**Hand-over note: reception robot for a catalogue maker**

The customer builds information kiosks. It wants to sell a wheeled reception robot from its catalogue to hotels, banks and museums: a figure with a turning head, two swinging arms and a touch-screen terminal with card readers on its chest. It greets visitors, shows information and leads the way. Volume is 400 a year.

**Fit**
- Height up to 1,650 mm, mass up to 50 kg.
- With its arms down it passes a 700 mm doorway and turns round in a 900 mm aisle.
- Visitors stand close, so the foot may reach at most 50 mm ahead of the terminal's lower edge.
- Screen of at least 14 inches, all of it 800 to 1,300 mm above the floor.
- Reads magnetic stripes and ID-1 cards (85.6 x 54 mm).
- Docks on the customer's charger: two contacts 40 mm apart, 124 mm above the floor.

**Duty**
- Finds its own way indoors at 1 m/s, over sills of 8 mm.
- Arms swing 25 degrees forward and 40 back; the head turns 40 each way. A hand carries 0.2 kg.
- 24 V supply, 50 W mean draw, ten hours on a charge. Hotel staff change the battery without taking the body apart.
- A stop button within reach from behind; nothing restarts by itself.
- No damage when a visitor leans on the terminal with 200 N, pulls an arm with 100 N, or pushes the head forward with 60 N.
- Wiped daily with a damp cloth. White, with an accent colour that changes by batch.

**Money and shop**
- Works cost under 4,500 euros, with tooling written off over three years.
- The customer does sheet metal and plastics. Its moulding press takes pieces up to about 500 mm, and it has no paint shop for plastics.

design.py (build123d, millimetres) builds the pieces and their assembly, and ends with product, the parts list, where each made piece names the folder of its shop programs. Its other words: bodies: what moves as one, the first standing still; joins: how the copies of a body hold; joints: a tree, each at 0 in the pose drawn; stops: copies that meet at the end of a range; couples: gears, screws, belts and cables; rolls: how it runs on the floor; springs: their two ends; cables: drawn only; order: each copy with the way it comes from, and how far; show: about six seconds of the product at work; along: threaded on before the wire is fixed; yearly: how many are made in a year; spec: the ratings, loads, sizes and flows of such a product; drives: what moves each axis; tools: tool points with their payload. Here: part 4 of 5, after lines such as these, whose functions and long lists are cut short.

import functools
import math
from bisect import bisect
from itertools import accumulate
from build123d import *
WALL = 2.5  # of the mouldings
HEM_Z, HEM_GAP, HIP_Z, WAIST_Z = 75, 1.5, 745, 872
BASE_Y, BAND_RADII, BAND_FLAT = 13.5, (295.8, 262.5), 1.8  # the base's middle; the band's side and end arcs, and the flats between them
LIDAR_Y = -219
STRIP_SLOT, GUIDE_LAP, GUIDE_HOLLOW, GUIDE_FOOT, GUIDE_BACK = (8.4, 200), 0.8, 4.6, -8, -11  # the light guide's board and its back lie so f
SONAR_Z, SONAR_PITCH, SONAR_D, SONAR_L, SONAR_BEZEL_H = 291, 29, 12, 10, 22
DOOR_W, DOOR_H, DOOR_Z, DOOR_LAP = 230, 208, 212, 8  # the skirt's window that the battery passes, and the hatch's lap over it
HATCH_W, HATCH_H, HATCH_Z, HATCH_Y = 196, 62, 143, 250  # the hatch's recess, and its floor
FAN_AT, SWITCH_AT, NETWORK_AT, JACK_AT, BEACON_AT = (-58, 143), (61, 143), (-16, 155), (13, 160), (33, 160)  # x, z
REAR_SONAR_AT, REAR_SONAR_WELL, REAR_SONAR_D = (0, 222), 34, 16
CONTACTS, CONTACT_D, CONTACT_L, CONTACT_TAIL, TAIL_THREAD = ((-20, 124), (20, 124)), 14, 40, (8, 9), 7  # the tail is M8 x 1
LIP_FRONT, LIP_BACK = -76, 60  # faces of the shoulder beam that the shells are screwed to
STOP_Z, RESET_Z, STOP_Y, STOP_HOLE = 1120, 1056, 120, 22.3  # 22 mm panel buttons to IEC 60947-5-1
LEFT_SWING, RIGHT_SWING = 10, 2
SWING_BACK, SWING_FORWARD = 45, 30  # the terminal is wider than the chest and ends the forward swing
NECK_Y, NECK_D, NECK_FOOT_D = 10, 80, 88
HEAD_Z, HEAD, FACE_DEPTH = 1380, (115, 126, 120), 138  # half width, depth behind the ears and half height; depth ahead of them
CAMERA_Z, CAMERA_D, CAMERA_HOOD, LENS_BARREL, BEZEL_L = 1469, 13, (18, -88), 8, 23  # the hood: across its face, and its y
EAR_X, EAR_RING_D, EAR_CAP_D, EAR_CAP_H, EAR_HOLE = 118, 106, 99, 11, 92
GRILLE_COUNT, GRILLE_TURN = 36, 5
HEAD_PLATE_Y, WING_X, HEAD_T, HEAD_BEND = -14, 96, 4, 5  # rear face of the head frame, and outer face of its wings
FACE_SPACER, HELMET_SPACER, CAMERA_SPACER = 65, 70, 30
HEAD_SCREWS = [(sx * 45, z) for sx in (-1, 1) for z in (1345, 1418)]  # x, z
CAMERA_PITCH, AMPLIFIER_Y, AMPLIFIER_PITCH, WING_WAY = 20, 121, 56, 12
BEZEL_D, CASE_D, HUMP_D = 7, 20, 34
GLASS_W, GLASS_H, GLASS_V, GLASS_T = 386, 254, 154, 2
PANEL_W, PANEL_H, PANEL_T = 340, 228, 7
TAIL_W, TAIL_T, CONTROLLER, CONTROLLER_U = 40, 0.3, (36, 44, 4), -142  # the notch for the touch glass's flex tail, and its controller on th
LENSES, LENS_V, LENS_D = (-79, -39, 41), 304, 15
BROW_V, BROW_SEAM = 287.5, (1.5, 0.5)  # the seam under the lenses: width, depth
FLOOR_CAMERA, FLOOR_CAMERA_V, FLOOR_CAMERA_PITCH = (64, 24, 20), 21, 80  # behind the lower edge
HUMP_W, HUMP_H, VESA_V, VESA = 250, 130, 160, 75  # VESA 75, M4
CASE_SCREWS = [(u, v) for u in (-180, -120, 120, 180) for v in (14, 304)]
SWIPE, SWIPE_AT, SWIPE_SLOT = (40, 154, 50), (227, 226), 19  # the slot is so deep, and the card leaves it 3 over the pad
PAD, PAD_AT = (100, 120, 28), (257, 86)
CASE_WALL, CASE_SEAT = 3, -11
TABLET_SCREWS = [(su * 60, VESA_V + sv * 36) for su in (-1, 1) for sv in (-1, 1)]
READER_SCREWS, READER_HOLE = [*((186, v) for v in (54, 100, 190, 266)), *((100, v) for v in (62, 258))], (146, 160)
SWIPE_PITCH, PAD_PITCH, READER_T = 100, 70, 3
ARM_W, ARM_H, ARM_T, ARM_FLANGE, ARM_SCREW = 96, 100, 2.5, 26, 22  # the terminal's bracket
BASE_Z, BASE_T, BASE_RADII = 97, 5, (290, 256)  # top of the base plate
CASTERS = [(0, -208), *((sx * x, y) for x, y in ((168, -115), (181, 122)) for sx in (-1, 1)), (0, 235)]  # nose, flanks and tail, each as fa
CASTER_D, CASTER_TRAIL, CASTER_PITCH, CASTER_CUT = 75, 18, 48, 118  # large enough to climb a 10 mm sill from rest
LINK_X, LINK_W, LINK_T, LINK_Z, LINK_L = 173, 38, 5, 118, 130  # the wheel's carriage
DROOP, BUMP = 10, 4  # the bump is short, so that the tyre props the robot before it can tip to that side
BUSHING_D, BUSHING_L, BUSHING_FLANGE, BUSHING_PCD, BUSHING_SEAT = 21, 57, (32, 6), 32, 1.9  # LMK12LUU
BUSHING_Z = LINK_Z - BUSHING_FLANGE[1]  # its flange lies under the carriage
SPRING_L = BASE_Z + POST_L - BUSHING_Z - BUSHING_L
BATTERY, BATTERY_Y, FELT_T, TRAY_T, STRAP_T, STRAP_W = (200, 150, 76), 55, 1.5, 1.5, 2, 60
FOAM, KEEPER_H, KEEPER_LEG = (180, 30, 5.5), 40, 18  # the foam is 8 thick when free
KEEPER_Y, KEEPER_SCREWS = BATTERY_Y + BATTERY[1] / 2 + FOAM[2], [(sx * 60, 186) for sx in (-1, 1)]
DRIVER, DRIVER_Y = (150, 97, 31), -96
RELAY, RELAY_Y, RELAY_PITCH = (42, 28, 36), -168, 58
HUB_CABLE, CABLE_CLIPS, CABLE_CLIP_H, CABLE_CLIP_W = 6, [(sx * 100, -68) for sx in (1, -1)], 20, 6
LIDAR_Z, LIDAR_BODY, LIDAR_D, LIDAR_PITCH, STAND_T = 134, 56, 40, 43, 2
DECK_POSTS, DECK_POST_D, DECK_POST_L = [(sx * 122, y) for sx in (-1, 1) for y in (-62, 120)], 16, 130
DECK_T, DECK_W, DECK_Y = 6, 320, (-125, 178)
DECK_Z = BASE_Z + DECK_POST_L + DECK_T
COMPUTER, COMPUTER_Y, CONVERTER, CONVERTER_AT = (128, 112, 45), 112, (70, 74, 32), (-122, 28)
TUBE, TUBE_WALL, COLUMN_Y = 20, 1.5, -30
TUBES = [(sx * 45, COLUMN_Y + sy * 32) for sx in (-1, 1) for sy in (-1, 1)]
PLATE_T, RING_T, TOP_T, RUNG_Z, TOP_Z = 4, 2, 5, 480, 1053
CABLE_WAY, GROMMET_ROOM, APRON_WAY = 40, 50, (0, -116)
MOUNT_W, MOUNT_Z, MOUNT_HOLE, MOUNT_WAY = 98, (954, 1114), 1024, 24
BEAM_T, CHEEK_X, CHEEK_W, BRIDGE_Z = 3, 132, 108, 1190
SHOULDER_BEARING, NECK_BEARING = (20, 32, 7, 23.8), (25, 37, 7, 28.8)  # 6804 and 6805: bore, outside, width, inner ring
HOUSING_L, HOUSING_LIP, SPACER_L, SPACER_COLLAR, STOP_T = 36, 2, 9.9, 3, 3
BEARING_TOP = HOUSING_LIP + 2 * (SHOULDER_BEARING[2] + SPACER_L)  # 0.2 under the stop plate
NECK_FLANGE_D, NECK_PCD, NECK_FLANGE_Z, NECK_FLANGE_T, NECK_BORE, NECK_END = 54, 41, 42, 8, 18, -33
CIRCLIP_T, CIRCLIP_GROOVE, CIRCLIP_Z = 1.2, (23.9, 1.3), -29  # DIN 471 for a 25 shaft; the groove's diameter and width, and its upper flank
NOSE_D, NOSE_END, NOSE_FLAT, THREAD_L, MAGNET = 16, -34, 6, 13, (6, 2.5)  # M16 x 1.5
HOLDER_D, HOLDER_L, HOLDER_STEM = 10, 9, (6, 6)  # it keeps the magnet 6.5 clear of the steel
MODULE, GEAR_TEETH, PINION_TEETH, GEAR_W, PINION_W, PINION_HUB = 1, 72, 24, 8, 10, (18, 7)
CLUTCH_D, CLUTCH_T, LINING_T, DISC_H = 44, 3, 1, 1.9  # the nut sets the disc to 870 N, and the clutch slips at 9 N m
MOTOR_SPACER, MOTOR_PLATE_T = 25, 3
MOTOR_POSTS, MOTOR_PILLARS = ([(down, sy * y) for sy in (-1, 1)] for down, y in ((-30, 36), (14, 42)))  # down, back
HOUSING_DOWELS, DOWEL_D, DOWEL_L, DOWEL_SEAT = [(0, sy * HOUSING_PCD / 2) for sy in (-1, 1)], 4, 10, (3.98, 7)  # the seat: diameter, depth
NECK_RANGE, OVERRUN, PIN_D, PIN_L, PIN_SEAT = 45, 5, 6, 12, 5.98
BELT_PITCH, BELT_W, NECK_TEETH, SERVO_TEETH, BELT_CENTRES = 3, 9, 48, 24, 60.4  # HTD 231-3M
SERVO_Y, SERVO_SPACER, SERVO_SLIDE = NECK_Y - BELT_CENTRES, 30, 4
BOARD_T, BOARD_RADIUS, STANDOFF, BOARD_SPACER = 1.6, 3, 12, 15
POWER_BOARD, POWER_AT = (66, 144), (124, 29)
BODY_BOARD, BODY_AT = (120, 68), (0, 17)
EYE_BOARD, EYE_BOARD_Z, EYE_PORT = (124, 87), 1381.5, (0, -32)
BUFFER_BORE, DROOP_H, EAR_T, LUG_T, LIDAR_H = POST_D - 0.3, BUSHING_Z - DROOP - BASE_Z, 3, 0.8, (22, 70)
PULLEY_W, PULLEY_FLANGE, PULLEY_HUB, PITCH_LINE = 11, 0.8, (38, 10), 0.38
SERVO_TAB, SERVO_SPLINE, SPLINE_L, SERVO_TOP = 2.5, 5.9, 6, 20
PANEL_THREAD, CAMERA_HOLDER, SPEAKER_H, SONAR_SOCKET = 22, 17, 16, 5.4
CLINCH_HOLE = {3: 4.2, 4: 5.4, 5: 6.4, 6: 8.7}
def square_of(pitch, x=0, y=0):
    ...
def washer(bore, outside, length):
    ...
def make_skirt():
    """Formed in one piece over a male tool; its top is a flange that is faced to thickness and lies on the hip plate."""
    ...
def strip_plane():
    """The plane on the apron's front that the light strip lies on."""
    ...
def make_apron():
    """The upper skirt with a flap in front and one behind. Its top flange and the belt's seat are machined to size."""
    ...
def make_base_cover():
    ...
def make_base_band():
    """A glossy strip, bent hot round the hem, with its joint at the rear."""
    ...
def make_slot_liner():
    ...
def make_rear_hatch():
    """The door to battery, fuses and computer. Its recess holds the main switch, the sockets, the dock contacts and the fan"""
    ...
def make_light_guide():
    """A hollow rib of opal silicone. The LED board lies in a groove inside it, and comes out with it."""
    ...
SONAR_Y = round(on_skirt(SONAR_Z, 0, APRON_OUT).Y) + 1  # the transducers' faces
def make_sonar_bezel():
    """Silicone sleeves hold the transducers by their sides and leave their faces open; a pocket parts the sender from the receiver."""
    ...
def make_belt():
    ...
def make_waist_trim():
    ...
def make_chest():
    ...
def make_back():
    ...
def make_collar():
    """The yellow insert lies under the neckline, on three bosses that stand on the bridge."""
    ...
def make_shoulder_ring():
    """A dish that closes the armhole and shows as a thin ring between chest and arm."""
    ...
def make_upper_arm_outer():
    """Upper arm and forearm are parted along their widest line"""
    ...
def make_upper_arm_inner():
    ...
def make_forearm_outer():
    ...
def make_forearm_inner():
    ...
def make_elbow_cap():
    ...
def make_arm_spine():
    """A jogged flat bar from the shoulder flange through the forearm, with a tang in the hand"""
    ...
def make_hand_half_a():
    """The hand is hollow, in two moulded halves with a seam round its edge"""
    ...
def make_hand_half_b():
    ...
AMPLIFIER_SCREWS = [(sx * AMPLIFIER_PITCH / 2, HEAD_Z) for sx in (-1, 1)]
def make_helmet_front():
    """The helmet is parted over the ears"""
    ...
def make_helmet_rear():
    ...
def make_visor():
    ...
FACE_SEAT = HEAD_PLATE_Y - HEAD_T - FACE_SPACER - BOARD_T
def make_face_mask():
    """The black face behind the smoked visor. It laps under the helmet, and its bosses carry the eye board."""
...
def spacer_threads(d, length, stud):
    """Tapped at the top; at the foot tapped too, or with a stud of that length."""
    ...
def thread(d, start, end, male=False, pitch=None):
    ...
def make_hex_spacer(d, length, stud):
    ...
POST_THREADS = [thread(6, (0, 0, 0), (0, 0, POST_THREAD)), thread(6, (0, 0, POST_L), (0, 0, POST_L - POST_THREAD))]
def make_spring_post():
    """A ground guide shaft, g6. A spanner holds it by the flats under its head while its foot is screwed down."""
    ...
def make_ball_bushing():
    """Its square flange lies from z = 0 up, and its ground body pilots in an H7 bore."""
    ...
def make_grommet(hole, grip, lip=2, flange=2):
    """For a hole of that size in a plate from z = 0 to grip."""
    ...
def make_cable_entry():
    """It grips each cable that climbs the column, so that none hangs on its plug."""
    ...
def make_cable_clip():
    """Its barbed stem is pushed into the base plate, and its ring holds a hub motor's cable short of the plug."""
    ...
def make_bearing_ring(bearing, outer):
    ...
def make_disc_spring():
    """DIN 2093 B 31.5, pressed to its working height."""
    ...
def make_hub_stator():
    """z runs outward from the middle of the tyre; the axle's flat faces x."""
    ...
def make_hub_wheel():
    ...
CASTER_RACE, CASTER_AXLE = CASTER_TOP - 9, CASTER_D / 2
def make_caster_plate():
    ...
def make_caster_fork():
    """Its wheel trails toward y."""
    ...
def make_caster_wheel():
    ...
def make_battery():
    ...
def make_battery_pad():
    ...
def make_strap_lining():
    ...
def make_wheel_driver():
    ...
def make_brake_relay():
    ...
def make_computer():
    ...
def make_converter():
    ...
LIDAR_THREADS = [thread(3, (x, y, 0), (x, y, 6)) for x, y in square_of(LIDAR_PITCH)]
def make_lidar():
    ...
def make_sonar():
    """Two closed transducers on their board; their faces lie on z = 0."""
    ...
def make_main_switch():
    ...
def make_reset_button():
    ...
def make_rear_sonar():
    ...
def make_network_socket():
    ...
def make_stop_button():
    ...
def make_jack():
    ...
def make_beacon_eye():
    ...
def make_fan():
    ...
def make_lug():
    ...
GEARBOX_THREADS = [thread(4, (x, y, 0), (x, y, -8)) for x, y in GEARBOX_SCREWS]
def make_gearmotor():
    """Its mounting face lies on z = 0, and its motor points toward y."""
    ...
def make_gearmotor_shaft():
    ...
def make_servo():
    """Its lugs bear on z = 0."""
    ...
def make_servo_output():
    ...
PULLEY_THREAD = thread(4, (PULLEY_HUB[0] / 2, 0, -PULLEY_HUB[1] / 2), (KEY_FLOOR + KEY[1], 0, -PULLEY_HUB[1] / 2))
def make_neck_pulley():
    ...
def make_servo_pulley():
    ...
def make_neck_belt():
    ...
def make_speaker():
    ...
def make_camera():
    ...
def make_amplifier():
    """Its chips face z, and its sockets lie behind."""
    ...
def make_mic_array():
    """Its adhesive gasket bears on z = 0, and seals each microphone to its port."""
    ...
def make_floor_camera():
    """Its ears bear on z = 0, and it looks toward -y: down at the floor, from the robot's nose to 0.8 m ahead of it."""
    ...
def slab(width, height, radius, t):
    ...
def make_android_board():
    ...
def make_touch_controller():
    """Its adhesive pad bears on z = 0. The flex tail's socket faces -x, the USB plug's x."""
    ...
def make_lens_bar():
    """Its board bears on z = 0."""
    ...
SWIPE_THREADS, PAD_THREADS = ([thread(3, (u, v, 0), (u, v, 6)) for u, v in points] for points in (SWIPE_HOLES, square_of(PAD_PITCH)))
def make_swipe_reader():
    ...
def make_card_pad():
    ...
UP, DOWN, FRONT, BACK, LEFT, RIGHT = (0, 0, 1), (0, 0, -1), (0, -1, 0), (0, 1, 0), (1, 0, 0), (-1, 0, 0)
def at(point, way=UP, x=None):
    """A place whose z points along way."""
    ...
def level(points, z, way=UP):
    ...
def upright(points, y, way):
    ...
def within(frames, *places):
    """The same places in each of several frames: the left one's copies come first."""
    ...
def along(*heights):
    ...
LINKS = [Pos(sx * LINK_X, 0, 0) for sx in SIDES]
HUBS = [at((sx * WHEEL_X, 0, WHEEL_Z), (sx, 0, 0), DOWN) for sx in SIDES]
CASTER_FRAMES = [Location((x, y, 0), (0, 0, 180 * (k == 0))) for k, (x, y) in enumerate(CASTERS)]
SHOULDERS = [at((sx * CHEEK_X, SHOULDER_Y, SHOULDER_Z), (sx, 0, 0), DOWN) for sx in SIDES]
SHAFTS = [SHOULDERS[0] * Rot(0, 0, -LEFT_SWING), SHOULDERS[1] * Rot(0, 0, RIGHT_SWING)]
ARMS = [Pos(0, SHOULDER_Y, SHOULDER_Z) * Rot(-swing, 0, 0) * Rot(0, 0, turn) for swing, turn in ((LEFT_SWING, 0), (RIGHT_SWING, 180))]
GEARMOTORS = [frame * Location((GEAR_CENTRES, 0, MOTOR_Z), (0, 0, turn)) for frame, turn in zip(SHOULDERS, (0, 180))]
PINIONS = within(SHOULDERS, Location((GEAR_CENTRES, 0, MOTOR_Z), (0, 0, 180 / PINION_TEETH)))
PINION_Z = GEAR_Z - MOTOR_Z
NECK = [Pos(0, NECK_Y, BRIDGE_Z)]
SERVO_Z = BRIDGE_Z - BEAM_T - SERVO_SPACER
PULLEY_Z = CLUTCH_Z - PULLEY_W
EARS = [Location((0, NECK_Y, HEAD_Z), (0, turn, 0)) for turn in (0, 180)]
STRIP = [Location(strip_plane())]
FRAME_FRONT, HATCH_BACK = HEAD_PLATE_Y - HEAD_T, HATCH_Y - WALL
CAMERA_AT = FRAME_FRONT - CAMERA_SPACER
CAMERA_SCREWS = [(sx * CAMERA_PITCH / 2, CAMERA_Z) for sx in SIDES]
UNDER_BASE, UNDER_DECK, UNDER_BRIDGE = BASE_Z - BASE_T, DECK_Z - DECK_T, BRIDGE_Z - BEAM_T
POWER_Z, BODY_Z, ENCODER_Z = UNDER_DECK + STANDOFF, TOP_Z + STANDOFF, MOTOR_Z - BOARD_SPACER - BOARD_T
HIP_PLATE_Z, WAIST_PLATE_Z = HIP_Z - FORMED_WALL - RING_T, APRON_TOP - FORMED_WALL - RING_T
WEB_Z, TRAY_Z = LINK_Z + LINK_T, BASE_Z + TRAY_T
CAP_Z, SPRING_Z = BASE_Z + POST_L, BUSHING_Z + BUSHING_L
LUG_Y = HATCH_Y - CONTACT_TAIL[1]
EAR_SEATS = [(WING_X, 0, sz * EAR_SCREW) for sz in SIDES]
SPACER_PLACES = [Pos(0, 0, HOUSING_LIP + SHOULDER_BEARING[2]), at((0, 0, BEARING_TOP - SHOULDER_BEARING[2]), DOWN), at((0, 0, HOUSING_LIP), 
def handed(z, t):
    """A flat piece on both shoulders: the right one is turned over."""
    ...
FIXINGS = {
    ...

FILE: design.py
    "wing nuts": ("CLINCH M3", within(EARS, *(at((x - HEAD_T, y, z), RIGHT) for x, y, z in EAR_SEATS))),
    "amplifier": ("TAPPING 2.9x9.5", upright(AMPLIFIER_SCREWS, AMPLIFIER_Y - BOARD_T, FRONT)),
    "camera spacers": ("Spacer M3x30", upright(CAMERA_SCREWS, FRAME_FRONT, FRONT)),
    "camera feet": ("ISO7380 M3x8", upright(CAMERA_SCREWS, HEAD_PLATE_Y, BACK)),
    "camera": ("ISO7380 M3x6", upright(CAMERA_SCREWS, CAMERA_AT - BOARD_T, FRONT)),
    "mask inserts": ("INSERT M4x6", upright(HEAD_SCREWS, FACE_SEAT, BACK)),
    "face spacers": ("Spacer M4x65 stud", upright(HEAD_SCREWS, FACE_SEAT + BOARD_T, BACK)),
    "helmet spacers": ("Spacer M4x70 stud", upright(HEAD_SCREWS, HEAD_PLATE_Y, BACK)),
    "helmet": ("ISO7380 M4x8", upright(HEAD_SCREWS, HEAD_PLATE_Y + HELMET_SPACER + WALL, BACK)),
    "ears": ("ISO7380 M3x8", within(EARS, *(at((x + WALL, y, z), LEFT) for x, y, z in EAR_SEATS))),
    "case inserts": ("INSERT M4x6", within([TERMINAL], *(at(point, DOWN) for point in CASE_INSERTS))),
    "android board": ("TAPPING 2.9x9.5", within([TERMINAL], *level(TABLET_SCREWS, TABLET_Z + BOARD_T))),
    "case": ("TAPPING 2.9x9.5", within([TERMINAL], *level(CASE_SCREWS, CASE_SEAT - WALL, DOWN))),
    "readers": ("ISO7380 M3x8", within([TERMINAL], *level(READER_FIXINGS, -CASE_D - READER_T, DOWN))),
    "reader bracket": ("ISO7380 M4x10", within([TERMINAL], *level(READER_SCREWS, -CASE_D - READER_T, DOWN))),
    "floor camera": ("ISO7380 M4x8", within([TERMINAL], *level(FLOOR_CAMERA_SCREWS, -CASE_D - EAR_T, DOWN))),
    "vesa": ("ISO7380 M4x8", within([TERMINAL], *level(square_of(VESA, 0, VESA_V), -HUMP_D - ARM_T, DOWN))),
    "bracket nuts": ("CLINCH M5", upright(ARM_SCREWS, LIP_FRONT - ARM_T, FRONT)),
    "bracket": ("ISO7380 M5x10", upright(ARM_SCREWS, LIP_FRONT + PLATE_T, BACK)),
}
SPACERS = {"Spacer M3x30": (3, SERVO_SPACER, 0), "Spacer M4x25": (4, MOTOR_SPACER, 0),  # thread, length, stud
           "Spacer M4x65 stud": (4, FACE_SPACER, 6), "Spacer M4x70 stud": (4, HELMET_SPACER, 10)}
KINDS = {"ISO7380": "Button screw", "ISO4762": "Cap screw", "ISO4026": "Set screw", "TAPPING": "Tapping screw", "CLINCH": "Clinch nut", "STANDOFF": "Standoff", "INSERT": "Insert", "ISO2338": "Dowel", "ISO4035": "Thin nut"}


def copies(piece, places):
    return [place * piece for place in places]


def fitted(part, piece):
    """All copies of one small part."""
    return copies(piece, [place for kind, places in FIXINGS.values() if kind == part for place in places])


def screws(standard):
    return fitted(standard, make_screw(standard))


def spacers(part):
    return fitted(part, make_hex_spacer(*SPACERS[part]))


if __name__ == "__main__":
    assembly = Compound(children=[
        Pos(0, 0, UNDER_BASE) * make_base_plate(),  # Base plate-1
        *copies(make_caster_plate(), CASTER_FRAMES),  # Caster plate
        *copies(make_caster_fork(), CASTER_FRAMES),  # Caster fork
        *copies(make_caster_wheel(), within(CASTER_FRAMES, at((0, CASTER_TRAIL, CASTER_AXLE), LEFT))),  # Caster wheel
        *copies(make_wheel_carriage(), within(LINKS, Pos(0, 0, LINK_Z))),  # Wheel carriage
        *copies(make_ball_bushing(), level(SPRING_POSTS, BUSHING_Z)),  # Ball bushing
        *copies(make_axle_block(), LINKS),  # Axle block
        *copies(make_hub_stator(), HUBS),  # Hub stator
        *copies(make_hub_wheel(), HUBS),  # Hub wheel
        *copies(make_spring_post(), level(SPRING_POSTS, BASE_Z)),  # Spring post
        *copies(washer(BUFFER_BORE, 20, DROOP_H), level(SPRING_POSTS, BASE_Z)),  # Droop buffer
        *copies(washer(BUFFER_BORE, 16, SPRING_L - BUMP), level(SPRING_POSTS, SPRING_Z + BUMP)),  # Bump buffer
        *copies(make_wheel_spring(), level(SPRING_POSTS, SPRING_Z)),  # Wheel spring
        *copies(make_post_tie(), within(LINKS, Pos(0, 0, CAP_Z))),  # Post tie
        Pos(0, BATTERY_Y, BASE_Z) * make_battery_tray(),  # Battery tray-1
        Pos(0, BATTERY_Y, TRAY_Z) * make_battery(),  # Battery-1
        at((0, KEEPER_Y, BASE_Z + KEEPER_H - FOAM[1] / 2 - 2), FRONT, LEFT) * make_battery_pad(),  # Battery pad-1
        Location() * make_battery_keeper(),  # Battery keeper-1
        Pos(0, BATTERY_Y, TRAY_Z) * make_battery_strap(),  # Battery strap-1
        Pos(0, BATTERY_Y, TRAY_Z) * make_strap_lining(),  # Strap lining-1
        Pos(0, DRIVER_Y, BASE_Z) * make_wheel_driver(),  # Wheel driver-1
        Pos(0, RELAY_Y, BASE_Z) * make_brake_relay(),  # Brake relay-1
        *copies(make_cable_clip(), level(CABLE_CLIPS, BASE_Z)),  # Cable clip
        Pos(0, LIDAR_Y, BASE_Z) * make_lidar_stand(),  # Lidar stand-1
        Pos(0, LIDAR_Y, LIDAR_Z) * make_lidar(),  # Lidar-1
        *copies(make_deck_post(), level(DECK_POSTS, BASE_Z)),  # Deck post
        Pos(0, 0, UNDER_DECK) * make_deck(),  # Deck-1
        Pos(0, COMPUTER_Y, DECK_Z) * make_computer(),  # Computer-1
        Pos(*CONVERTER_AT, DECK_Z) * make_converter(),  # Converter-1
        Pos(*POWER_AT, POWER_Z) * make_power_board(),  # Power board-1
        Pos(0, 0, DECK_Z) * make_column_foot(),  # Column foot-1
        *copies(make_column_tube(), level(TUBES, DECK_Z + PLATE_T)),  # Column tube
        Pos(0, 0, RUNG_Z) * make_column_rung(),  # Column rung-1
        Pos(0, 0, HIP_PLATE_Z) * make_hip_plate(),  # Hip plate-1
        Pos(0, 0, WAIST_PLATE_Z) * make_waist_plate(),  # Waist plate-1
        Pos(0, 0, TOP_Z - TOP_T) * make_column_top(),  # Column top-1
        at((0, LIP_FRONT + PLATE_T, 0), FRONT, LEFT) * make_mount_plate(),  # Mount plate-1
        *copies(make_grommet(CABLE_WAY, RING_T), [*(Pos(0, COLUMN_Y, z) for z in (RUNG_Z, HIP_PLATE_Z, WAIST_PLATE_Z)), Pos(*APRON_WAY, HIP_PLATE_Z)]),  # Grommet
        Pos(0, COLUMN_Y, UNDER_DECK) * make_grommet(CABLE_WAY, DECK_T),  # Deck grommet-1
        Pos(0, COLUMN_Y, TOP_Z) * make_cable_entry(),  # Cable entry-1
        at((0, LIP_FRONT, MOUNT_HOLE), BACK) * make_grommet(MOUNT_WAY, PLATE_T, 0.8),  # Terminal grommet-1
        Location() * make_base_cover(),  # Base cover-1
        Location() * make_skirt(),  # Skirt-1
        Pos(0, BASE_Y, HEM_Z) * make_base_band(),  # Base band-1
        Location() * make_slot_liner(),  # Slot liner-1
        Location() * make_rear_hatch(),  # Rear hatch-1
        *copies(make_main_switch(), upright([SWITCH_AT], HATCH_Y, BACK)),  # Main switch
        *copies(make_network_socket(), upright([NETWORK_AT], HATCH_Y, BACK)),  # Network socket
        *copies(make_jack(), upright([JACK_AT], HATCH_Y, BACK)),  # Charge jack
        *copies(make_beacon_eye(), upright([BEACON_AT], HATCH_Y, BACK)),  # Beacon eye
        *copies(make_rear_sonar(), upright([REAR_SONAR_AT], HATCH_Y, BACK)),  # Rear sonar
        *copies(make_fan(), upright([FAN_AT], HATCH_BACK, FRONT)),  # Fan
        *copies(make_dock_contact(), upright(CONTACTS, HATCH_Y, BACK)),  # Dock contact
        *copies(make_lug(), [at((x, LUG_Y, z), FRONT, (-x, 0, 0)) for x, z in CONTACTS]),  # Cable lug
        Location() * make_apron(),  # Apron-1
        *copies(make_light_guide(), STRIP),  # Light guide
        *copies(make_strip_board(), within(STRIP, Pos(0, 0, GUIDE_FOOT - BOARD_T))),  # Strip board
        Location() * make_sonar_bezel(),  # Sonar bezel-1
        at((0, SONAR_Y, SONAR_Z), FRONT, LEFT) * make_sonar(),  # Sonar-1
        Location() * make_belt(),  # Belt-1
        Location() * make_waist_trim(),  # Waist trim-1
        Location() * make_shoulder_beam(),  # Shoulder beam-1
        Pos(*BODY_AT, BODY_Z) * make_body_board(),  # Body board-1
        *copies(make_shoulder_housing(), SHOULDERS),  # Shoulder housing
        *copies(make_bearing_ring(SHOULDER_BEARING, True), within(SHOULDERS, *along(HOUSING_LIP, BEARING_TOP - SHOULDER_BEARING[2]))),  # Shoulder bearing outer
        *copies(make_bearing_ring(SHOULDER_BEARING, False), within(SHOULDERS, *along(HOUSING_LIP, BEARING_TOP - SHOULDER_BEARING[2]))),  # Shoulder bearing inner
        *copies(make_shoulder_spacer(), within(SHOULDERS, *SPACER_PLACES)),  # Shoulder spacer
        *copies(make_shoulder_stop(), handed(HOUSING_L, STOP_T)),  # Shoulder stop
        *copies(make_shoulder_ring(), within(SHOULDERS, Pos(0, 0, HOUSING_L + STOP_T))),  # Shoulder ring
        *copies(make_shoulder_shaft(), SHAFTS),  # Shoulder shaft
        *copies(make_clutch_plate(), within(SHAFTS, *along(CLUTCH_Z - CLUTCH_T, DISC_Z + DISC_H))),  # Clutch plate
        *copies(washer(NOSE_D + 0.3, CLUTCH_D, LINING_T), within(SHOULDERS, *along(GEAR_Z + GEAR_W, GEAR_Z - LINING_T))),  # Clutch lining
        *copies(make_shoulder_gear(), within(SHOULDERS, Pos(0, 0, GEAR_Z))),  # Shoulder gear
        *copies(make_disc_spring(), within(SHOULDERS, Pos(0, 0, DISC_Z))),  # Disc spring
        *copies(make_magnet_holder(), within(SHAFTS, Pos(0, 0, NOSE_END))),  # Magnet holder
        *copies(make_magnet(), within(SHAFTS, Pos(0, 0, NOSE_END - HOLDER_L))),  # Magnet
        *copies(make_motor_pillar(), within(SHOULDERS, *level(MOTOR_PILLARS, -BEAM_T, DOWN))),  # Motor pillar
        *copies(make_motor_plate(), handed(MOTOR_Z, MOTOR_PLATE_T)),  # Motor plate
        *copies(make_gearmotor(), GEARMOTORS),  # Gearmotor
        *copies(make_gearmotor_shaft(), PINIONS),  # Gearmotor shaft
        *copies(make_pinion(), within(PINIONS, Pos(0, 0, PINION_Z))),  # Pinion
        *copies(make_encoder_board(), within(SHOULDERS, Pos(0, 0, ENCODER_Z))),  # Encoder board
        *copies(make_arm_spine(), ARMS),  # Arm spine
        *copies(make_upper_arm_outer(), ARMS),  # Upper arm outer
        *copies(make_upper_arm_inner(), ARMS),  # Upper arm inner
        *copies(make_forearm_outer(), ARMS),  # Forearm outer
        *copies(make_forearm_inner(), ARMS),  # Forearm inner
        *copies(make_elbow_cap(), ARMS),  # Elbow cap
        *copies(make_hand_half_a(), ARMS),  # Hand half a
        *copies(make_hand_half_b(), ARMS),  # Hand half b
        Location() * make_neck_bridge(),  # Neck bridge-1
        *copies(make_neck_housing(), NECK),  # Neck housing
        *copies(make_bearing_ring(NECK_BEARING, True), within(NECK, *along(HOUSING_LIP, BEARING_TOP - NECK_BEARING[2]))),  # Neck bearing outer
        *copies(make_bearing_ring(NECK_BEARING, False), within(NECK, *along(HOUSING_LIP, BEARING_TOP - NECK_BEARING[2]))),  # Neck bearing inner
        *copies(make_neck_spacer(), within(NECK, *SPACER_PLACES)),  # Neck spacer
        *copies(make_neck_stop(), within(NECK, Pos(0, 0, HOUSING_L))),  # Neck stop
        *copies(make_neck_shaft(), NECK),  # Neck shaft
        Pos(0, NECK_Y, BRIDGE_Z + NECK_END) * washer(NECK_BORE - 2, NECK_BORE + 0.1, NECK_FACE - NECK_END),  # Neck liner-1
        *copies(make_neck_key(), NECK),  # Neck key
        *copies(make_neck_pulley(), within(NECK, Pos(0, 0, PULLEY_Z))),  # Neck pulley
        *copies(make_neck_circlip(), within(NECK, Pos(0, 0, CIRCLIP_Z - CIRCLIP_T))),  # Neck circlip
        *copies(make_neck_belt(), within(NECK, Pos(0, 0, PULLEY_Z + (PULLEY_W - BELT_W) / 2))),  # Neck belt
        Pos(0, 0, SERVO_Z - MOTOR_PLATE_T) * make_servo_plate(),  # Servo plate-1
        Pos(0, SERVO_Y, SERVO_Z) * make_servo(),  # Servo-1
        Pos(0, SERVO_Y, SERVO_Z) * make_servo_output(),  # Servo output-1
        Pos(0, SERVO_Y, SERVO_Z + SERVO_TOP - SPLINE_L) * make_servo_pulley(),  # Servo pulley-1
        Location() * make_collar(),  # Collar-1
        Location() * make_chest(),  # Chest-1
        Location() * make_back(),  # Back-1
        at((0, STOP_Y, STOP_Z), BACK) * make_stop_button(),  # Stop button-1
        at((0, STOP_Y, RESET_Z), BACK) * make_reset_button(),  # Reset button-1
        Pos(0, NECK_Y, SLEEVE_FLOOR) * make_neck_sleeve(),  # Neck sleeve-1
        Location() * make_head_frame(),  # Head frame-1
        *copies(make_grommet(WING_WAY, HEAD_T, 0.8, 1), within(EARS, at((WING_X - HEAD_T, 2, 0), LEFT))),  # Ear grommet
        at((0, AMPLIFIER_Y, HEAD_Z), BACK, LEFT) * make_amplifier(),  # Amplifier-1
        at((0, CAMERA_AT, CAMERA_Z), FRONT, LEFT) * make_camera(),  # Camera-1
        at((0, CAMERA_AT - CAMERA_HOLDER, CAMERA_Z), FRONT) * make_camera_bezel(),  # Camera bezel-1
        Location() * make_helmet_front(),  # Helmet front-1
        Location() * make_helmet_rear(),  # Helmet rear-1
        Location() * make_face_mask(),  # Face mask-1
        Location() * make_visor(),  # Visor-1
        Location() * make_eye_diffuser(),  # Eye diffuser-1
        at((0, FACE_SEAT + BOARD_T, EYE_BOARD_Z), FRONT, LEFT) * make_eye_board(),  # Eye board-1
        *copies(make_ear_ring(), EARS),  # Ear ring
        *copies(make_speaker(), within(EARS, at((EAR_X - WALL, 0, 0), LEFT))),  # Speaker
        *copies(make_ear_cap(), within(EARS, at((EAR_X, 0, 0), LEFT, UP) * Rot(0, 0, -GRILLE_TURN))),  # Ear cap
        Location() * make_terminal_bracket(),  # Terminal bracket-1
        TERMINAL * make_terminal_back(),  # Terminal back-1
        TERMINAL * make_terminal_bezel(),  # Terminal bezel-1
        TERMINAL * Pos(0, GLASS_V, -GLASS_T) * slab(GLASS_W, GLASS_H, 2, GLASS_T),  # Touch glass-1
        TERMINAL * Pos(0, GLASS_V, -GLASS_T - PANEL_T) * slab(PANEL_W, PANEL_H, 1, PANEL_T),  # Display panel-1
        TERMINAL * Pos(CONTROLLER_U, GLASS_V, -GLASS_T - PANEL_T) * make_touch_controller(),  # Touch controller-1
        TERMINAL * Pos(0, LENS_V, -CASE_WALL) * make_lens_bar(),  # Lens bar-1
        TERMINAL * Pos(0, BROW_V, -CASE_WALL) * make_mic_array(),  # Mic array-1
        TERMINAL * Pos(0, FLOOR_CAMERA_V, -CASE_D) * make_floor_camera(),  # Floor camera-1
        TERMINAL * Pos(0, VESA_V, TABLET_Z) * make_android_board(),  # Android board-1
        TERMINAL * Pos(0, 0, -CASE_D - READER_T) * make_reader_bracket(),  # Reader bracket-1
        TERMINAL * Pos(*SWIPE_AT, -CASE_D) * make_swipe_reader(),  # Swipe reader-1
        TERMINAL * Pos(*PAD_AT, -CASE_D) * make_card_pad(),  # Card pad-1
        *screws("ISO7380 M3x6"),  # Button screw M3x6
        *screws("ISO7380 M3x8"),  # Button screw M3x8
        *screws("ISO7380 M3x20"),  # Button screw M3x20
        *screws("ISO7380 M4x8"),  # Button screw M4x8
        *screws("ISO7380 M4x10"),  # Button screw M4x10
        *screws("ISO7380 M4x12"),  # Button screw M4x12
        *screws("ISO7380 M4x16"),  # Button screw M4x16
        *screws("ISO7380 M5x8"),  # Button screw M5x8
        *screws("ISO7380 M5x10"),  # Button screw M5x10
        *screws("ISO4762 M4x6"),  # Cap screw M4x6
        *screws("ISO4762 M4x10"),  # Cap screw M4x10
        *screws("ISO4762 M4x16"),  # Cap screw M4x16
        *screws("ISO4762 M6x16"),  # Cap screw M6x16
        *screws("ISO4026 M4x6"),  # Set screw M4x6
        *screws("ISO4026 M6x10"),  # Set screw M6x10
        *screws("TAPPING 2.9x9.5"),  # Tapping screw 2.9x9.5

        *screws("TAPPING 4.2x13"),  # Tapping screw 4.2x13
        *fitted("CLINCH M3", make_clinch_nut(3)),  # Clinch nut M3
        *fitted("CLINCH M4", make_clinch_nut(4)),  # Clinch nut M4
        *fitted("CLINCH M5", make_clinch_nut(5)),  # Clinch nut M5
        *fitted("CLINCH M6", make_clinch_nut(6)),  # Clinch nut M6
        *fitted("STANDOFF M3x12", washer(3, CLINCH_HOLE[3], STANDOFF)),  # Standoff M3x12
        *fitted("INSERT M4x6", make_insert()),  # Insert M4x6
        *fitted("ISO2338 4x10", make_dowel(DOWEL_D, DOWEL_L)),  # Dowel 4x10
        *fitted("ISO2338 6x12", make_dowel(PIN_D, PIN_L)),  # Dowel 6x12
        *fitted("ISO4035 M8x1", make_nut(8, 13, 4)),  # Thin nut M8x1
        *fitted("ISO4035 M16x1.5", make_nut(NOSE_D, 24, 8)),  # Thin nut M16x1.5
        *fitted("Panel nut M22x1", make_nut(PANEL_THREAD, 26, 4)),  # Panel nut M22x1
        *fitted("Nylon spacer", washer(3.2, 6, BOARD_SPACER)),  # Nylon spacer
        *spacers("Spacer M3x30"),  # Spacer M3x30
        *spacers("Spacer M4x25"),  # Spacer M4x25
        *spacers("Spacer M4x65 stud"),  # Spacer M4x65 stud
        *spacers("Spacer M4x70 stud"),  # Spacer M4x70 stud
    ])


# ======================================================================= Parts list

WHITE, YELLOW, BLACK = "#f4f4f6 plastic", "#e9ea62 plastic", "#1b1b1d plastic"
SHEET, BAR, STEEL, SHAFT_STEEL = "aluminium 5052-H32", "aluminium 6061-T6", "mild steel S235", "free-cutting steel 11SMnPb30"
MADE = [
    ("ABS", WHITE, ["Skirt", "Apron", "Base cover", "Slot liner", "Rear hatch", "Chest", "Back", "Shoulder ring", "Upper arm outer", "Upper arm inner", "Forearm outer", "Forearm inner",
                    "Hand half a", "Hand half b", "Neck sleeve", "Helmet front", "Helmet rear", "Ear cap"]),
    ("ABS", YELLOW, ["Belt", "Waist trim", "Collar", "Ear ring"]),
    ("ABS", BLACK, ["Base band", "Face mask", "Camera bezel", "Terminal bezel", "Terminal back"]),
    ("ABS", "chrome", ["Elbow cap"]),
    ("acrylic", "#2c3036 glass", ["Visor"]),
    ("acrylic", "#19c8e0 plastic", ["Eye diffuser"]),
    ("silicone", "#dfeef0 plastic", ["Light guide"]),
    ("silicone", WHITE, ["Sonar bezel"]),
    (STEEL, "dark grey paint", ["Base plate", "Column foot", "Column tube", "Column rung", "Hip plate", "Waist plate", "Column top", "Mount plate"]),
    (STEEL, "black paint", ["Terminal bracket", "Reader bracket"]),
    (STEEL, "zinc steel", ["Wheel carriage", "Post tie", "Battery tray", "Battery strap", "Battery keeper"]),
    ("structural steel S355", "zinc steel", ["Shoulder stop", "Neck stop", "Clutch plate"]),
    (SHAFT_STEEL, "zinc steel", ["Shoulder shaft", "Neck shaft", "Pinion"]),
    (SHEET, "aluminium", ["Deck", "Lidar stand", "Shoulder beam", "Neck bridge", "Motor plate", "Servo plate", "Arm spine", "Head frame"]),
    (BAR, "aluminium", ["Axle block", "Deck post", "Shoulder housing", "Neck housing", "Shoulder spacer", "Neck spacer", "Motor pillar"]),
    ("brass C360", "brass", ["Shoulder gear", "Magnet holder"]),
    ("brass C360", "nickel", ["Dock contact"]),
    ("spring steel", "blackened steel", ["Wheel spring"]),
    ("FR4", "green plastic", ["Power board", "Body board", "Encoder board", "Eye board", "Strip board"]),
]
HUB_MOTOR, CASTER, GEARMOTOR, SERVO = ("5.5 inch hub servo motor 24 V 150 W with 1024-line encoder", "swivel caster 75 x 32 mm with soft polyurethane tread and ball bearings, plate 60 x 60, 60 kg",
                                       "5840 worm gear motor 24 V 10 W, 30 rpm, 1.8 N m", "bus servo 12 V 5 W with absolute encoder, 0.9 N m rated, 2.9 N m stall")
PANEL_BARREL = [thread(PANEL_THREAD, (0, 0, 0), (0, 0, -12), True, 1)]
BOUGHT = {  # name in the trade, material, finish, grams, threads
    "Caster plate": (CASTER, "steel", "zinc steel", 110, []),
    "Caster fork": (CASTER, "steel", "zinc steel", 110, []),
    "Caster wheel": (CASTER, "PA6", "#2c2c2e plastic", 130, []),
    "Hub stator": (HUB_MOTOR, "steel", "steel", 1150, []),
    "Hub wheel": (HUB_MOTOR, "rubber", "#2c2c2e rubber", 1350, []),
    "Spring post": ("hardened and ground guide shaft 12 g6 x 110, tapped M6 at both ends, with spanner flats", "hardened shaft steel", "steel", 89, POST_THREADS),
    "Ball bushing": ("flanged linear ball bushing LMK12LUU", "bearing steel 100Cr6", "steel", 95, []),
    "Droop buffer": ("rubber buffer ring 20 x 5, push fit on a 12 mm post", "rubber", "black rubber", 1, []),
    "Bump buffer": ("polyurethane spring tube 16 outside, 90 Shore A, push fit on a 12 mm post, cut to 34", "rubber", "black rubber", 4, []),
    "Battery": ("lithium-ion battery pack 24 V 25 Ah with protection board and thermistor", "PVC", "#2456a8 plastic", 3900, []),
    "Battery pad": ("self-adhesive foam pad 180 x 30 x 8", "foam", "black rubber", 5, []),
    "Strap lining": ("self-adhesive felt strip 60 x 2, cut to 340", "felt", "black rubber", 8, []),
    "Wheel driver": ("two-channel hub servo driver 24 V 15 A, CAN, with stop input", "aluminium", "black paint", 430, []),
    "Brake relay": ("flange-mounted power relay, coil 24 V 1.5 W, four break contacts 10 A", "PC", BLACK, 70, []),
    "Lidar": ("2D lidar 5 V 2 W, 40 m, USB", "PC", "#e6e6e8 plastic", 170, LIDAR_THREADS),
    "Computer": ("fanless navigation computer 12 V 12 W", "aluminium", "dark grey paint", 700, []),
    "Converter": ("DC-DC converter 24 V to 12 V 10 A", "aluminium", "aluminium", 280, []),
    "Grommet": ("rubber grommet 40 x 2", "rubber", "black rubber", 4, []),
    "Deck grommet": ("rubber grommet 40 x 6", "rubber", "black rubber", 6, []),
    "Cable entry": ("split rubber grommet 40 x 3 with six gripping holes", "rubber", "black rubber", 12, []),
    "Cable clip": ("standoff cable clip 6 x 20 with fir-tree foot", "PA6", BLACK, 1, []),
    "Terminal grommet": ("rubber grommet 24 x 4", "rubber", "black rubber", 2, []),
    "Ear grommet": ("rubber grommet 12 x 4", "rubber", "black rubber", 1, []),
    "Neck liner": ("silicone sleeve 16 x 18, 83 long", "silicone", "white rubber", 5, []),
    "Main switch": ("latching push switch 22 mm, 24 V 20 A", "stainless steel", "steel", 35, PANEL_BARREL),
    "Network socket": ("RJ45 panel socket 22 mm", "PA6", BLACK, 15, PANEL_BARREL),
    "Beacon eye": ("infrared dock beacon receiver M8, 5 V", "PC", BLACK, 4, [thread(8, (0, 0, 0), (0, 0, -14), True, 1)]),
    "Fan": ("fan 40 x 40 x 20, 24 V 1 W", "PBT", BLACK, 28, []),
    "Cable lug": ("crimp ring terminal M4, 1.5 mm2", "copper", "tin", 1, []),
    "Sonar": ("ultrasonic range sensor, two closed 12 mm transducers, 5 V 0.1 W", "aluminium", "#202022 paint", 10, []),
    "Clutch lining": ("friction lining 16.3 x 44 x 1", "phenolic", "#6b4a2b plastic", 2, []),
    "Disc spring": ("disc spring DIN 2093 B 31.5", "spring steel", "blackened steel", 6, []),
    "Gearmotor": (GEARMOTOR, "zinc", "zinc steel", 340, GEARBOX_THREADS),
    "Gearmotor shaft": (GEARMOTOR, "steel", "steel", 12, []),
    "Servo": (SERVO, "PA6", BLACK, 58, []),
    "Servo output": (SERVO, "steel", "steel", 3, [thread(3, (0, 0, SERVO_TOP), (0, 0, SERVO_TOP - 6))]),
    "Neck pulley": ("timing pulley HTD 48-3M-09, bore 25 with keyway 5", "aluminium", "aluminium", 50, [PULLEY_THREAD]),
    "Neck key": ("parallel key DIN 6885-3 A 5 x 3 x 16", "steel C45", "steel", 2, []),
    "Neck circlip": ("circlip DIN 471 25 x 1.2", "spring steel", "blackened steel", 2, []),
    "Servo pulley": ("timing pulley HTD 24-3M-09 with 25-tooth servo spline", "aluminium", "aluminium", 11, []),
    "Neck belt": ("timing belt HTD 231-3M-09", "rubber", "black rubber", 5, []),
    "Stop button": ("emergency stop button 22 mm, latching, two break contacts, 24 V 3 A", "PC", "#c8201c plastic", 45, PANEL_BARREL),
    "Reset button": ("push button 22 mm, one make contact, 24 V 3 A", "PC", "#2456a8 plastic", 20, PANEL_BARREL),
    "Rear sonar": ("ultrasonic range sensor for a 22 mm hole, 5 V 0.1 W", "PA6", BLACK, 15, PANEL_BARREL),
    "Floor camera": ("USB time-of-flight depth camera 5 V 2 W, 70 degree field", "PC", BLACK, 40, []),
    "Mic array": ("USB line array of four microphones at 35 mm, with echo cancelling and adhesive gasket, 5 V 0.5 W", "FR4", "green plastic", 6, []),
    "Amplifier": ("USB stereo amplifier 5 V 3 W", "FR4", "green plastic", 12, []),
    "Camera": ("USB camera module 5 V 1 W", "PC", BLACK, 6, []),
    "Speaker": ("loudspeaker 40 mm, 4 ohm 3 W", "steel", "black paint", 28, []),
    "Touch glass": ("capacitive touch glass 386 x 254 x 2 with flex tail", "glass", "#8a9aa2 glass", 490, []),
    "Touch controller": ("USB capacitive touch controller 5 V 0.3 W, with adhesive pad", "FR4", "green plastic", 7, []),
    "Display panel": ("LCD display panel 16 inch 3:2, 12 V 8 W", "glass", "#e8f1f4 plastic", 620, []),
    "Lens bar": ("depth camera module with three lenses, 5 V 2 W", "PC", "#08080a plastic", 14, []),
    "Android board": ("Android main board 12 V 8 W", "FR4", "green plastic", 95, []),
    "Swipe reader": ("USB magnetic stripe card reader 5 V", "ABS", BLACK, 150, SWIPE_THREADS),
    "Card pad": ("USB identity card reader 5 V 1 W", "ABS", "#2e2f32 plastic", 170, PAD_THREADS),
    "Panel nut M22x1": ("panel nut M22 x 1", "brass", "nickel", 7, [thread(PANEL_THREAD, (0, 0, 0), (0, 0, 4), pitch=1)]),
    "Nylon spacer": ("nylon spacer 3.2 x 6 x 15", "PA6", WHITE, 0.4, []),
    **{name: (f"hexagon spacer M{d} x {length}, " + (f"male-female, stud {stud}" if stud else "female-female"), "brass", "nickel", round(length * d * d / 50), spacer_threads(d, length, stud)) for name, (d, length, stud) in SPACERS.items()},
}
STANDARD = {"Charge jack": "JACK 5.5x2.1", "Magnet": "MAGNET 6x2.5", **{f"{joint} bearing {ring}": f"BEARING {size}" for joint, size in (("Shoulder", 6804), ("Neck", 6805)) for ring in ("inner", "outer")}}


def part_name(part):
    kind, size = part.split(" ", 1)
    return f"{KINDS[kind]} {size}" if kind in KINDS else part


PIECES = {name: {"folder": name.lower().replace(" ", "_"), "material": material, "finish": finish} for material, finish, names in MADE for name in names}
PIECES |= {part_name(part): {"bought": part} for part, _ in FIXINGS.values()} | {name: {"bought": part} for name, part in STANDARD.items()}
PIECES |= {name: {"bought": trade, "material": material, "finish": finish, "grams": grams, **({"threads": threads} if threads else {})} for name, (trade, material, finish, grams, threads) in BOUGHT.items()}
PIECES["Neck circlip"]["flexible"] = True
PIECES["Shoulder shaft"]["threads"] = [thread(NOSE_D, (0, 0, NOSE_END), (0, 0, NOSE_END + THREAD_L), True, 1.5)]
PIECES["Dock contact"]["threads"] = [thread(CONTACT_TAIL[0], (0, 0, -CONTACT_TAIL[1]), (0, 0, TAIL_THREAD - CONTACT_TAIL[1]), True, 1)]

# ======================================================================= Bodies and joins. Of a pair, side 0 is the left one and side 1 the right


def some(piece, count, side=0):
    """The copies of a piece on one side, where each side has so many."""
    return [f"{piece}-{side * count + k + 1}" for k in range(count)]


def each(side, *pieces):
    return [f"{piece}-{side + 1}" for piece in pieces]


def fixings(use, side=None):
    """The copies of the small parts that do one job, each with its place."""
    part, places = FIXINGS[use]
    uses = list(FIXINGS)
    before = sum(len(FIXINGS[other][1]) for other in uses[:uses.index(use)] if FIXINGS[other][0] == part)
    named = [(f"{part_name(part)}-{before + k + 1}", place) for k, place in enumerate(places)]
    return dict(named if side is None else named[side * len(named) // 2:(side + 1) * len(named) // 2])


def small(side, *uses):
    return [name for use in uses for name in fixings(use, side)]


HANDS = ("left", "right")
ARM_SHELLS = ("Upper arm outer", "Upper arm inner", "Forearm outer", "Forearm inner", "Elbow cap", "Hand half a", "Hand half b")
BODIES = {"frame": ["Base plate-1"]}
for k, hand in enumerate(HANDS):
    BODIES[f"{hand} link"] = each(k, "Wheel carriage", "Axle block", "Hub stator") + some("Ball bushing", 2, k) + small(k, "bushings", "axle blocks", "axles")
    BODIES[f"{hand} wheel"] = each(k, "Hub wheel")
    BODIES[f"{hand} arm"] = (each(k, "Shoulder shaft", "Shoulder gear", "Disc spring", "Magnet holder", "Magnet", "Arm spine", *ARM_SHELLS) + some("Shoulder bearing inner", 2, k) + some("Shoulder spacer", 3, k) + some("Clutch plate", 2, k)
                             + some("Clutch lining", 2, k) + small(k, "shoulder pins", "clutch nuts", "spines", "upper arm inserts", "forearm inserts", "upper arms", "forearms"))
    BODIES[f"{hand} pinion"] = each(k, "Gearmotor shaft", "Pinion") + small(k, "pinions")
for k in range(len(CASTERS)):
    BODIES |= {f"caster fork {k + 1}": each(k, "Caster fork"), f"caster wheel {k + 1}": each(k, "Caster wheel")}
BODIES["head"] = (each(0, "Neck shaft", "Neck liner", "Neck key", "Neck pulley", "Neck circlip", "Neck sleeve", "Head frame", "Amplifier", "Camera", "Camera bezel", "Helmet front", "Helmet rear", "Face mask", "Visor", "Eye diffuser", "Eye board")
                  + some("Neck bearing inner", 2) + some("Neck spacer", 3) + some("Ear ring", 2) + some("Speaker", 2) + some("Ear cap", 2) + some("Ear grommet", 2)
                  + small(None, "neck pin", "neck pulley", "head frame", "wing nuts", "amplifier", "camera spacers", "camera feet", "camera", "mask inserts", "face spacers", "helmet spacers", "helmet", "ears"))
BODIES["servo pulley"] = each(0, "Servo output", "Servo pulley") + small(None, "servo pulley")

PRESSED_IN = {"Battery keeper-1": ("keeper nuts",), "Deck-1": ("column nuts", "power standoffs"), "Hip plate-1": ("hip nuts",), "Waist plate-1": ("waist nuts",), "Shoulder beam-1": ("beam tab nuts", "flange nuts", "body standoffs"),
              "Neck bridge-1": ("bridge tab nuts",), "Neck shaft-1": ("neck pin",), "Collar-1": ("collar inserts",), "Head frame-1": ("wing nuts",), "Face mask-1": ("mask inserts",),
              "Terminal back-1": ("case inserts",), "Terminal bracket-1": ("bracket nuts",)}
GLUED = [("Slot liner", "Skirt"), ("Base band", "Skirt"), ("Battery pad", "Battery keeper"), ("Strap lining", "Battery strap"), ("Face mask", "Helmet front"), ("Visor", "Face mask"),
         ("Eye diffuser", "Face mask"), ("Camera bezel", "Camera"), ("Touch glass", "Terminal bezel"), ("Display panel", "Touch glass"), ("Touch controller", "Display panel"), ("Lens bar", "Terminal bezel"), ("Mic array", "Terminal bezel")]
JOINS = [[name, host, "press"] for host, uses in PRESSED_IN.items() for name in small(None, *uses)] + [[*each(0, *pair), "glue"] for pair in GLUED]
JOINS += [["Light guide-1", "Apron-1", "snap"], ["Strip board-1", "Light guide-1", "snap"], ["Sonar bezel-1", "Apron-1", "snap"], ["Sonar-1", "Sonar bezel-1", "press"]]
JOINS += [[tube, plate, "weld"] for tube in some("Column tube", 4) for plate in each(0, "Column foot", "Column rung", "Hip plate", "Waist plate", "Column top")]
JOINS += [["Mount plate-1", other, "weld"] for other in ("Column tube-1", "Column tube-3", "Column top-1")] + [["Neck bearing outer-1", "Neck housing-1", "press"], ["Neck liner-1", "Neck shaft-1", "press"], ["Neck circlip-1", "Neck shaft-1", "snap"]]
for k in (0, 1):
    JOINS += [[name, *each(k, host), "press"] for host, use in (("Shoulder housing", "housing dowels"), ("Shoulder shaft", "shoulder pins"), ("Upper arm outer", "upper arm inserts"), ("Forearm outer", "forearm inserts")) for name in fixings(use, k)]
    JOINS += [[some("Shoulder bearing outer", 2, k)[0], *each(k, "Shoulder housing"), "press"]]
    JOINS += [[*each(k, *pair), "glue"] for pair in (("Magnet", "Magnet holder"), ("Magnet holder", "Shoulder shaft"), ("Hand half a", "Hand half b"), ("Elbow cap", "Forearm outer"), ("Speaker", "Ear ring"), ("Ear cap", "Ear ring"))]
    JOINS += [[*each(n, buffer, "Spring post"), "press"] for buffer in ("Droop buffer", "Bump buffer") for n in (2 * k, 2 * k + 1)] + [[f"Cable clip-{k + 1}", "Base plate-1", "press"]]


def xyz(point):
    return [round(v, 3) for v in (point.position if isinstance(point, Location) else point)]


def hinge(name, on, moves, point, axis, **words):
    return {"name": name, "type": "hinge", "on": on, "moves": moves, "at": xyz(point), "axis": list(axis), **words}


JOINTS = [hinge("neck", "frame", "head", NECK[0], UP, range=[-NECK_RANGE, NECK_RANGE]), hinge("neck servo", "frame", "servo pulley", (0, SERVO_Y, SERVO_Z), UP)]
for k, (hand, sx, swing) in enumerate(zip(HANDS, SIDES, (LEFT_SWING, RIGHT_SWING))):
    JOINTS += [{"name": f"{hand} suspension", "type": "slide", "on": "frame", "moves": f"{hand} link", "at": [sx * LINK_X, 0, BUSHING_Z + BUSHING_L / 2], "axis": list(UP), "range": [-DROOP, BUMP]},
               hinge(f"{hand} wheel", f"{hand} link", f"{hand} wheel", HUBS[k], LEFT),
               hinge(f"{hand} shoulder", "frame", f"{hand} arm", SHOULDERS[k], RIGHT, range=[-SWING_BACK - swing, SWING_FORWARD - swing]),
               hinge(f"{hand} pinion", "frame", f"{hand} pinion", PINIONS[k], RIGHT)]
for k, frame in enumerate(CASTER_FRAMES):
    JOINTS += [hinge(f"caster swivel {k + 1}", "frame", f"caster fork {k + 1}", frame * Pos(0, 0, CASTER_RACE), UP),
               hinge(f"caster wheel {k + 1}", f"caster fork {k + 1}", f"caster wheel {k + 1}", frame * Pos(0, CASTER_TRAIL, CASTER_AXLE), LEFT)]

# ======================================================================= Order of assembly


def put(names, way=UP, travel=60, **words):
    return [{"put": [names] if isinstance(names, str) else names, "from": xyz(way), "travel": travel, **words}]


def first(name):
    return [{"put": [name]}]


def stack(names, way, travel=60):
    """One after the other, from the same side."""
    return [step for name in names for step in put(name, way, travel)]


def fix(*uses, side=None, against=False):
    """Small parts go in along their axes, from the side that their heads face."""
    steps = []
    for use in uses:
        ways = {}
        for name, place in fixings(use, side).items():
            ways.setdefault(tuple(xyz(place.z_axis.direction * (-1 if against else 1))), []).append(name)
        steps += [step for way, names in ways.items() for step in put(names, way, 20)]
    return steps


def group(name, way, travel, steps, **words):
    """Built on the bench, and fitted as one."""
    return [{"group": name, "steps": steps}, *put("@" + name, way, travel, **words)]


def link_steps(k):
    """The bushings set the posts' pitch: the posts come in them, and float in the holes of base plate and tie until their screws are tightened, the feet at full droop and the tie at full bump.
    With the carriage on its droop buffers, the tie's screws reach their threads before the springs bear."""
    bench = (first(f"Wheel carriage-{k + 1}") + put(some("Ball bushing", 2, k), DOWN) + fix("bushings", side=k) + put(each(k, "Axle block"), DOWN) + fix("axle blocks", side=k)
             + put(each(k, "Hub stator", "Hub wheel"), (SIDES[k], 0, 0)) + fix("axles", side=k) + put(some("Spring post", 2, k), UP, 90) + put(some("Droop buffer", 2, k), DOWN, 20))
    return (group(f"{HANDS[k]} wheel set", UP, 120, bench) + fix("spring post feet", side=k)
            + stack([some("Bump buffer", 2, k), some("Wheel spring", 2, k), each(k, "Post tie")], UP) + fix("post ties", side=k))


def housing_steps(k):
    out = (SIDES[k], 0, 0)
    inner, outer = some("Shoulder bearing inner", 2, k), some("Shoulder bearing outer", 2, k)
    return (group(f"{HANDS[k]} housing", out, 60, first(f"Shoulder housing-{k + 1}") + fix("housing dowels", side=k)) + fix("shoulder housings", side=k)
            + put(some("Motor pillar", 2, k), (-SIDES[k], 0, 0), 20) + fix("pillar feet", "motor spacers", "motor spacer feet", side=k) + put([inner[0], outer[0]], out) + stack(some("Shoulder spacer", 3, k)[:2], out)
            + put([inner[1], outer[1]], out) + stack(each(k, "Shoulder stop", "Shoulder ring"), out) + fix("shoulder rings", side=k))


def arm_steps(k):
    """The arm is built round its shaft and pushed through the bearings; clutch and motor follow from inside."""
    out, inward, hand = (SIDES[k], 0, 0), (-SIDES[k], 0, 0), HANDS[k]
    across = ARMS[k].y_axis.direction
    plates, linings = some("Clutch plate", 2, k), some("Clutch lining", 2, k)
    arm = (first(f"Shoulder shaft-{k + 1}") + fix("shoulder pins", side=k, against=True) + stack(each(k, "Magnet holder", "Magnet"), inward, 10) + put(each(k, "Arm spine"), out) + fix("spines", side=k)
           + group(f"{hand} upper shell", out, 90, first(f"Upper arm outer-{k + 1}") + fix("upper arm inserts", side=k)) + put(each(k, "Upper arm inner"), inward, 150) + fix("upper arms", side=k)
           + group(f"{hand} hand", -ARMS[k].z_axis.direction, 120, first(f"Hand half b-{k + 1}") + put(each(k, "Hand half a"), -across))
           + group(f"{hand} forearm shell", out, 90, first(f"Forearm outer-{k + 1}") + fix("forearm inserts", side=k) + put(each(k, "Elbow cap"), out)) + put(each(k, "Forearm inner"), inward, 90) + fix("forearms", side=k))
    motor = (first(f"Motor plate-{k + 1}") + put(each(k, "Gearmotor", "Gearmotor shaft"), inward) + fix("gearmotors", side=k) + put(each(k, "Pinion"), out) + fix("pinions", side=k))
    clutch = [some("Shoulder spacer", 3, k)[2], plates[0], linings[0], *each(k, "Shoulder gear"), linings[1], plates[1], *each(k, "Disc spring")]
    return (group(f"{hand} arm", out, 110, arm) + stack(clutch, inward) + fix("clutch nuts", side=k) + group(f"{hand} motor", inward, 30, motor)
            + fix("pillar heads", "motor plates", "encoder spacers", side=k) + put(each(k, "Encoder board"), inward, 20) + fix("encoders", side=k))


def neck_steps():
    inner, outer, sleeves = some("Neck bearing inner", 2), some("Neck bearing outer", 2), some("Neck spacer", 3)
    servo = first("Servo plate-1") + put(["Servo-1", "Servo output-1"]) + fix("servo") + put("Servo pulley-1") + fix("servo pulley")
    return (first("Neck bridge-1") + fix("bridge tab nuts") + put("Neck housing-1") + fix("neck housing") + put([inner[0], outer[0]]) + stack(sleeves[:2], UP) + put([inner[1], outer[1]]) + put("Neck stop-1") + fix("neck stop")
            + group("neck spindle", UP, 100, first("Neck shaft-1") + fix("neck pin", against=True) + put("Neck liner-1", UP, 90))
            + put(sleeves[2], DOWN) + put("Neck key-1", LEFT, 10) + stack(["Neck pulley-1", "Neck circlip-1"], DOWN) + fix("neck pulley")
            + fix("servo spacers", against=True) + fix("servo spacer heads") + group("collar", UP, 120, first("Collar-1") + fix("collar inserts")) + fix("collar")
            + group("servo", DOWN, 70, servo) + [{"put": ["Neck belt-1"], "in_place": "wound"}] + fix("servo plate"))


def head_steps():
    frame = first("Head frame-1") + put("Ear grommet-1", RIGHT, 10) + put("Ear grommet-2", LEFT, 10) + fix("wing nuts", "camera spacers", "camera feet") + put("Camera-1", FRONT) + fix("camera") + put("Camera bezel-1", FRONT)
    mask = first("Face mask-1") + fix("mask inserts") + put("Eye diffuser-1", BACK)
    face = first("Helmet front-1") + group("mask", BACK, 150, mask) + put("Visor-1", FRONT) + put("Eye board-1", BACK, 120) + fix("face spacers")
    steps = (put("Neck sleeve-1") + group("head frame", UP, 60, frame) + put(small(None, "head frame"), UP, 260)
             + group("face", FRONT, 170, face) + fix("helmet spacers") + group("helmet", BACK, 150, first("Helmet rear-1") + put("Amplifier-1", FRONT, 130) + fix("amplifier")) + fix("helmet"))
    for k, sx in enumerate(SIDES):
        steps += group(f"{HANDS[k]} ear", (sx, 0, 0), 60, first(f"Ear ring-{k + 1}") + put(each(k, "Speaker"), (-sx, 0, 0))) + fix("ears", side=k) + put(each(k, "Ear cap"), (sx, 0, 0))
    return steps


def terminal_steps():
    ahead = TERMINAL.z_axis.direction
    face = first("Terminal bezel-1") + put("Touch glass-1", ahead) + put("Display panel-1", -ahead) + put(["Touch controller-1", "Lens bar-1", "Mic array-1"], -ahead)
    readers = first("Reader bracket-1") + put("Swipe reader-1", ahead) + put("Card pad-1", ahead) + fix("readers")
    return (first("Terminal back-1") + fix("case inserts") + put("Android board-1", ahead) + fix("android board") + group("screen", ahead, 40, face) + fix("case")
            + group("readers", -ahead, 80, readers) + fix("reader bracket") + put("Floor camera-1", -ahead) + fix("floor camera")
            + group("terminal bracket", -ahead, 40, first("Terminal bracket-1") + fix("bracket nuts")) + fix("vesa"))


def sprung_in(*names):
    """Grommets are folded and let spring into their holes"""
    return [{"put": list(names), "in_place": "opened"}]


def over_sill(names, *moves):
    """Through the hatch's window."""
    return [{"put": names, "path": [*map(list, moves), [0, 0, DOOR_Z - DOOR_H / 2 + 1 - BASE_Z], [0, 240, 0]]}]


STRIP_BEHIND = -strip_plane().z_dir
# Service: the hatch opens on battery, fuses and computer. For the running gear, take the battery out, pull the wheel driver's three plugs and the lidar's at the computer's rear, and lay the robot in a cradle.
# With the base cover off and the four screws under the deck posts out, the base plate draws out of the skirt with wheels, springs, driver and lidar, and no shell is disturbed.
# The back opens on the joints' drives and the body board, and the helmet comes off after the ears. The leads of hatch, back and helmet hang in loops, and are plugged with the cover 200 away.
# The light strip and the front sonar are plugged outside the apron, on leads that are drawn out through their windows, and pushed home; to change one, prise it out.
ORDER = [
    *first("Base plate-1"), *(step for k in range(len(CASTERS)) for step in put(each(k, "Caster plate", "Caster fork", "Caster wheel"), DOWN)), *put(small(None, "casters"), DOWN, 100),
    *link_steps(0), *link_steps(1),
    *put("Battery tray-1"), *group("strap", UP, 100, first("Battery strap-1") + put("Strap lining-1", DOWN, 90)), *fix("strap"), *put(["Wheel driver-1", "Brake relay-1"]), *fix("driver"), *put(some("Cable clip", 2), UP, 20),
    *group("lidar", UP, 60, first("Lidar stand-1") + put("Lidar-1") + fix("lidar")), *fix("stand"),
    *put(some("Deck post", 4)), *fix("deck post feet", "cover spacers"),
    *group("deck", UP, 60, first("Deck-1") + fix("column nuts") + fix("power standoffs", against=True)), *fix("deck"),
    *put(["Computer-1", "Converter-1", "Power board-1"]), *fix("deck units", "power board"),
    *group("column", UP, 100, first("Column foot-1") + put(some("Column tube", 4)) + stack(each(0, "Column rung", "Hip plate", "Waist plate", "Column top"), UP, 600) + put("Mount plate-1", FRONT) + fix("hip nuts", "waist nuts")),
    *fix("column"), *sprung_in(*some("Grommet", 4), "Deck grommet-1"), *put("Terminal grommet-1", FRONT, 20),
    *group("skirt", UP, 1100, first("Skirt-1") + put("Slot liner-1", DOWN, 200) + put("Base band-1", UP, 700)), *fix("skirt"),
    *over_sill(["Battery-1"], (0, 110, 0)), {"group": "keeper", "steps": first("Battery keeper-1") + fix("keeper nuts") + put("Battery pad-1", FRONT, 20)}, *over_sill(["@keeper"]), *over_sill(small(None, "keeper"), (0, 0, 10)),
    *group("hatch", BACK, 90, first("Rear hatch-1") + put(each(0, "Main switch", "Network socket", "Charge jack", "Beacon eye", "Rear sonar") + some("Dock contact", 2), BACK) + fix("panel nuts", "small panel nuts")
           + put(["Fan-1", *some("Cable lug", 2)], FRONT) + fix("fan", "contacts")), *fix("hatch"),
    *put("Base cover-1", DOWN, 90), *fix("cover"),
    *put("Apron-1", UP, 900),
    *stack(["Belt-1", "Waist trim-1"], UP, 350), *fix("waist"),
    *group("light strip", -STRIP_BEHIND, 30, first("Light guide-1") + put("Strip board-1", STRIP_BEHIND, 20)), *group("sonar", FRONT, 40, first("Sonar bezel-1") + put("Sonar-1", BACK, 20)),
    *group("beam", UP, 100, first("Shoulder beam-1") + fix("beam tab nuts", "flange nuts") + fix("body standoffs", against=True) + housing_steps(0) + housing_steps(1)), *fix("beam"), *sprung_in("Cable entry-1"),
    *arm_steps(0), *arm_steps(1), *put("Body board-1", UP, 150), *fix("body board"),
    *group("neck", UP, 90, neck_steps()), *fix("bridge"),
    *put("Chest-1", FRONT, 200), *fix("chest"), *group("terminal", FRONT, 120, terminal_steps()), *fix("bracket"),
    *group("back", BACK, 200, first("Back-1") + put(["Stop button-1", "Reset button-1"], BACK) + fix("button nuts")), *fix("back"),
    *head_steps(),
]
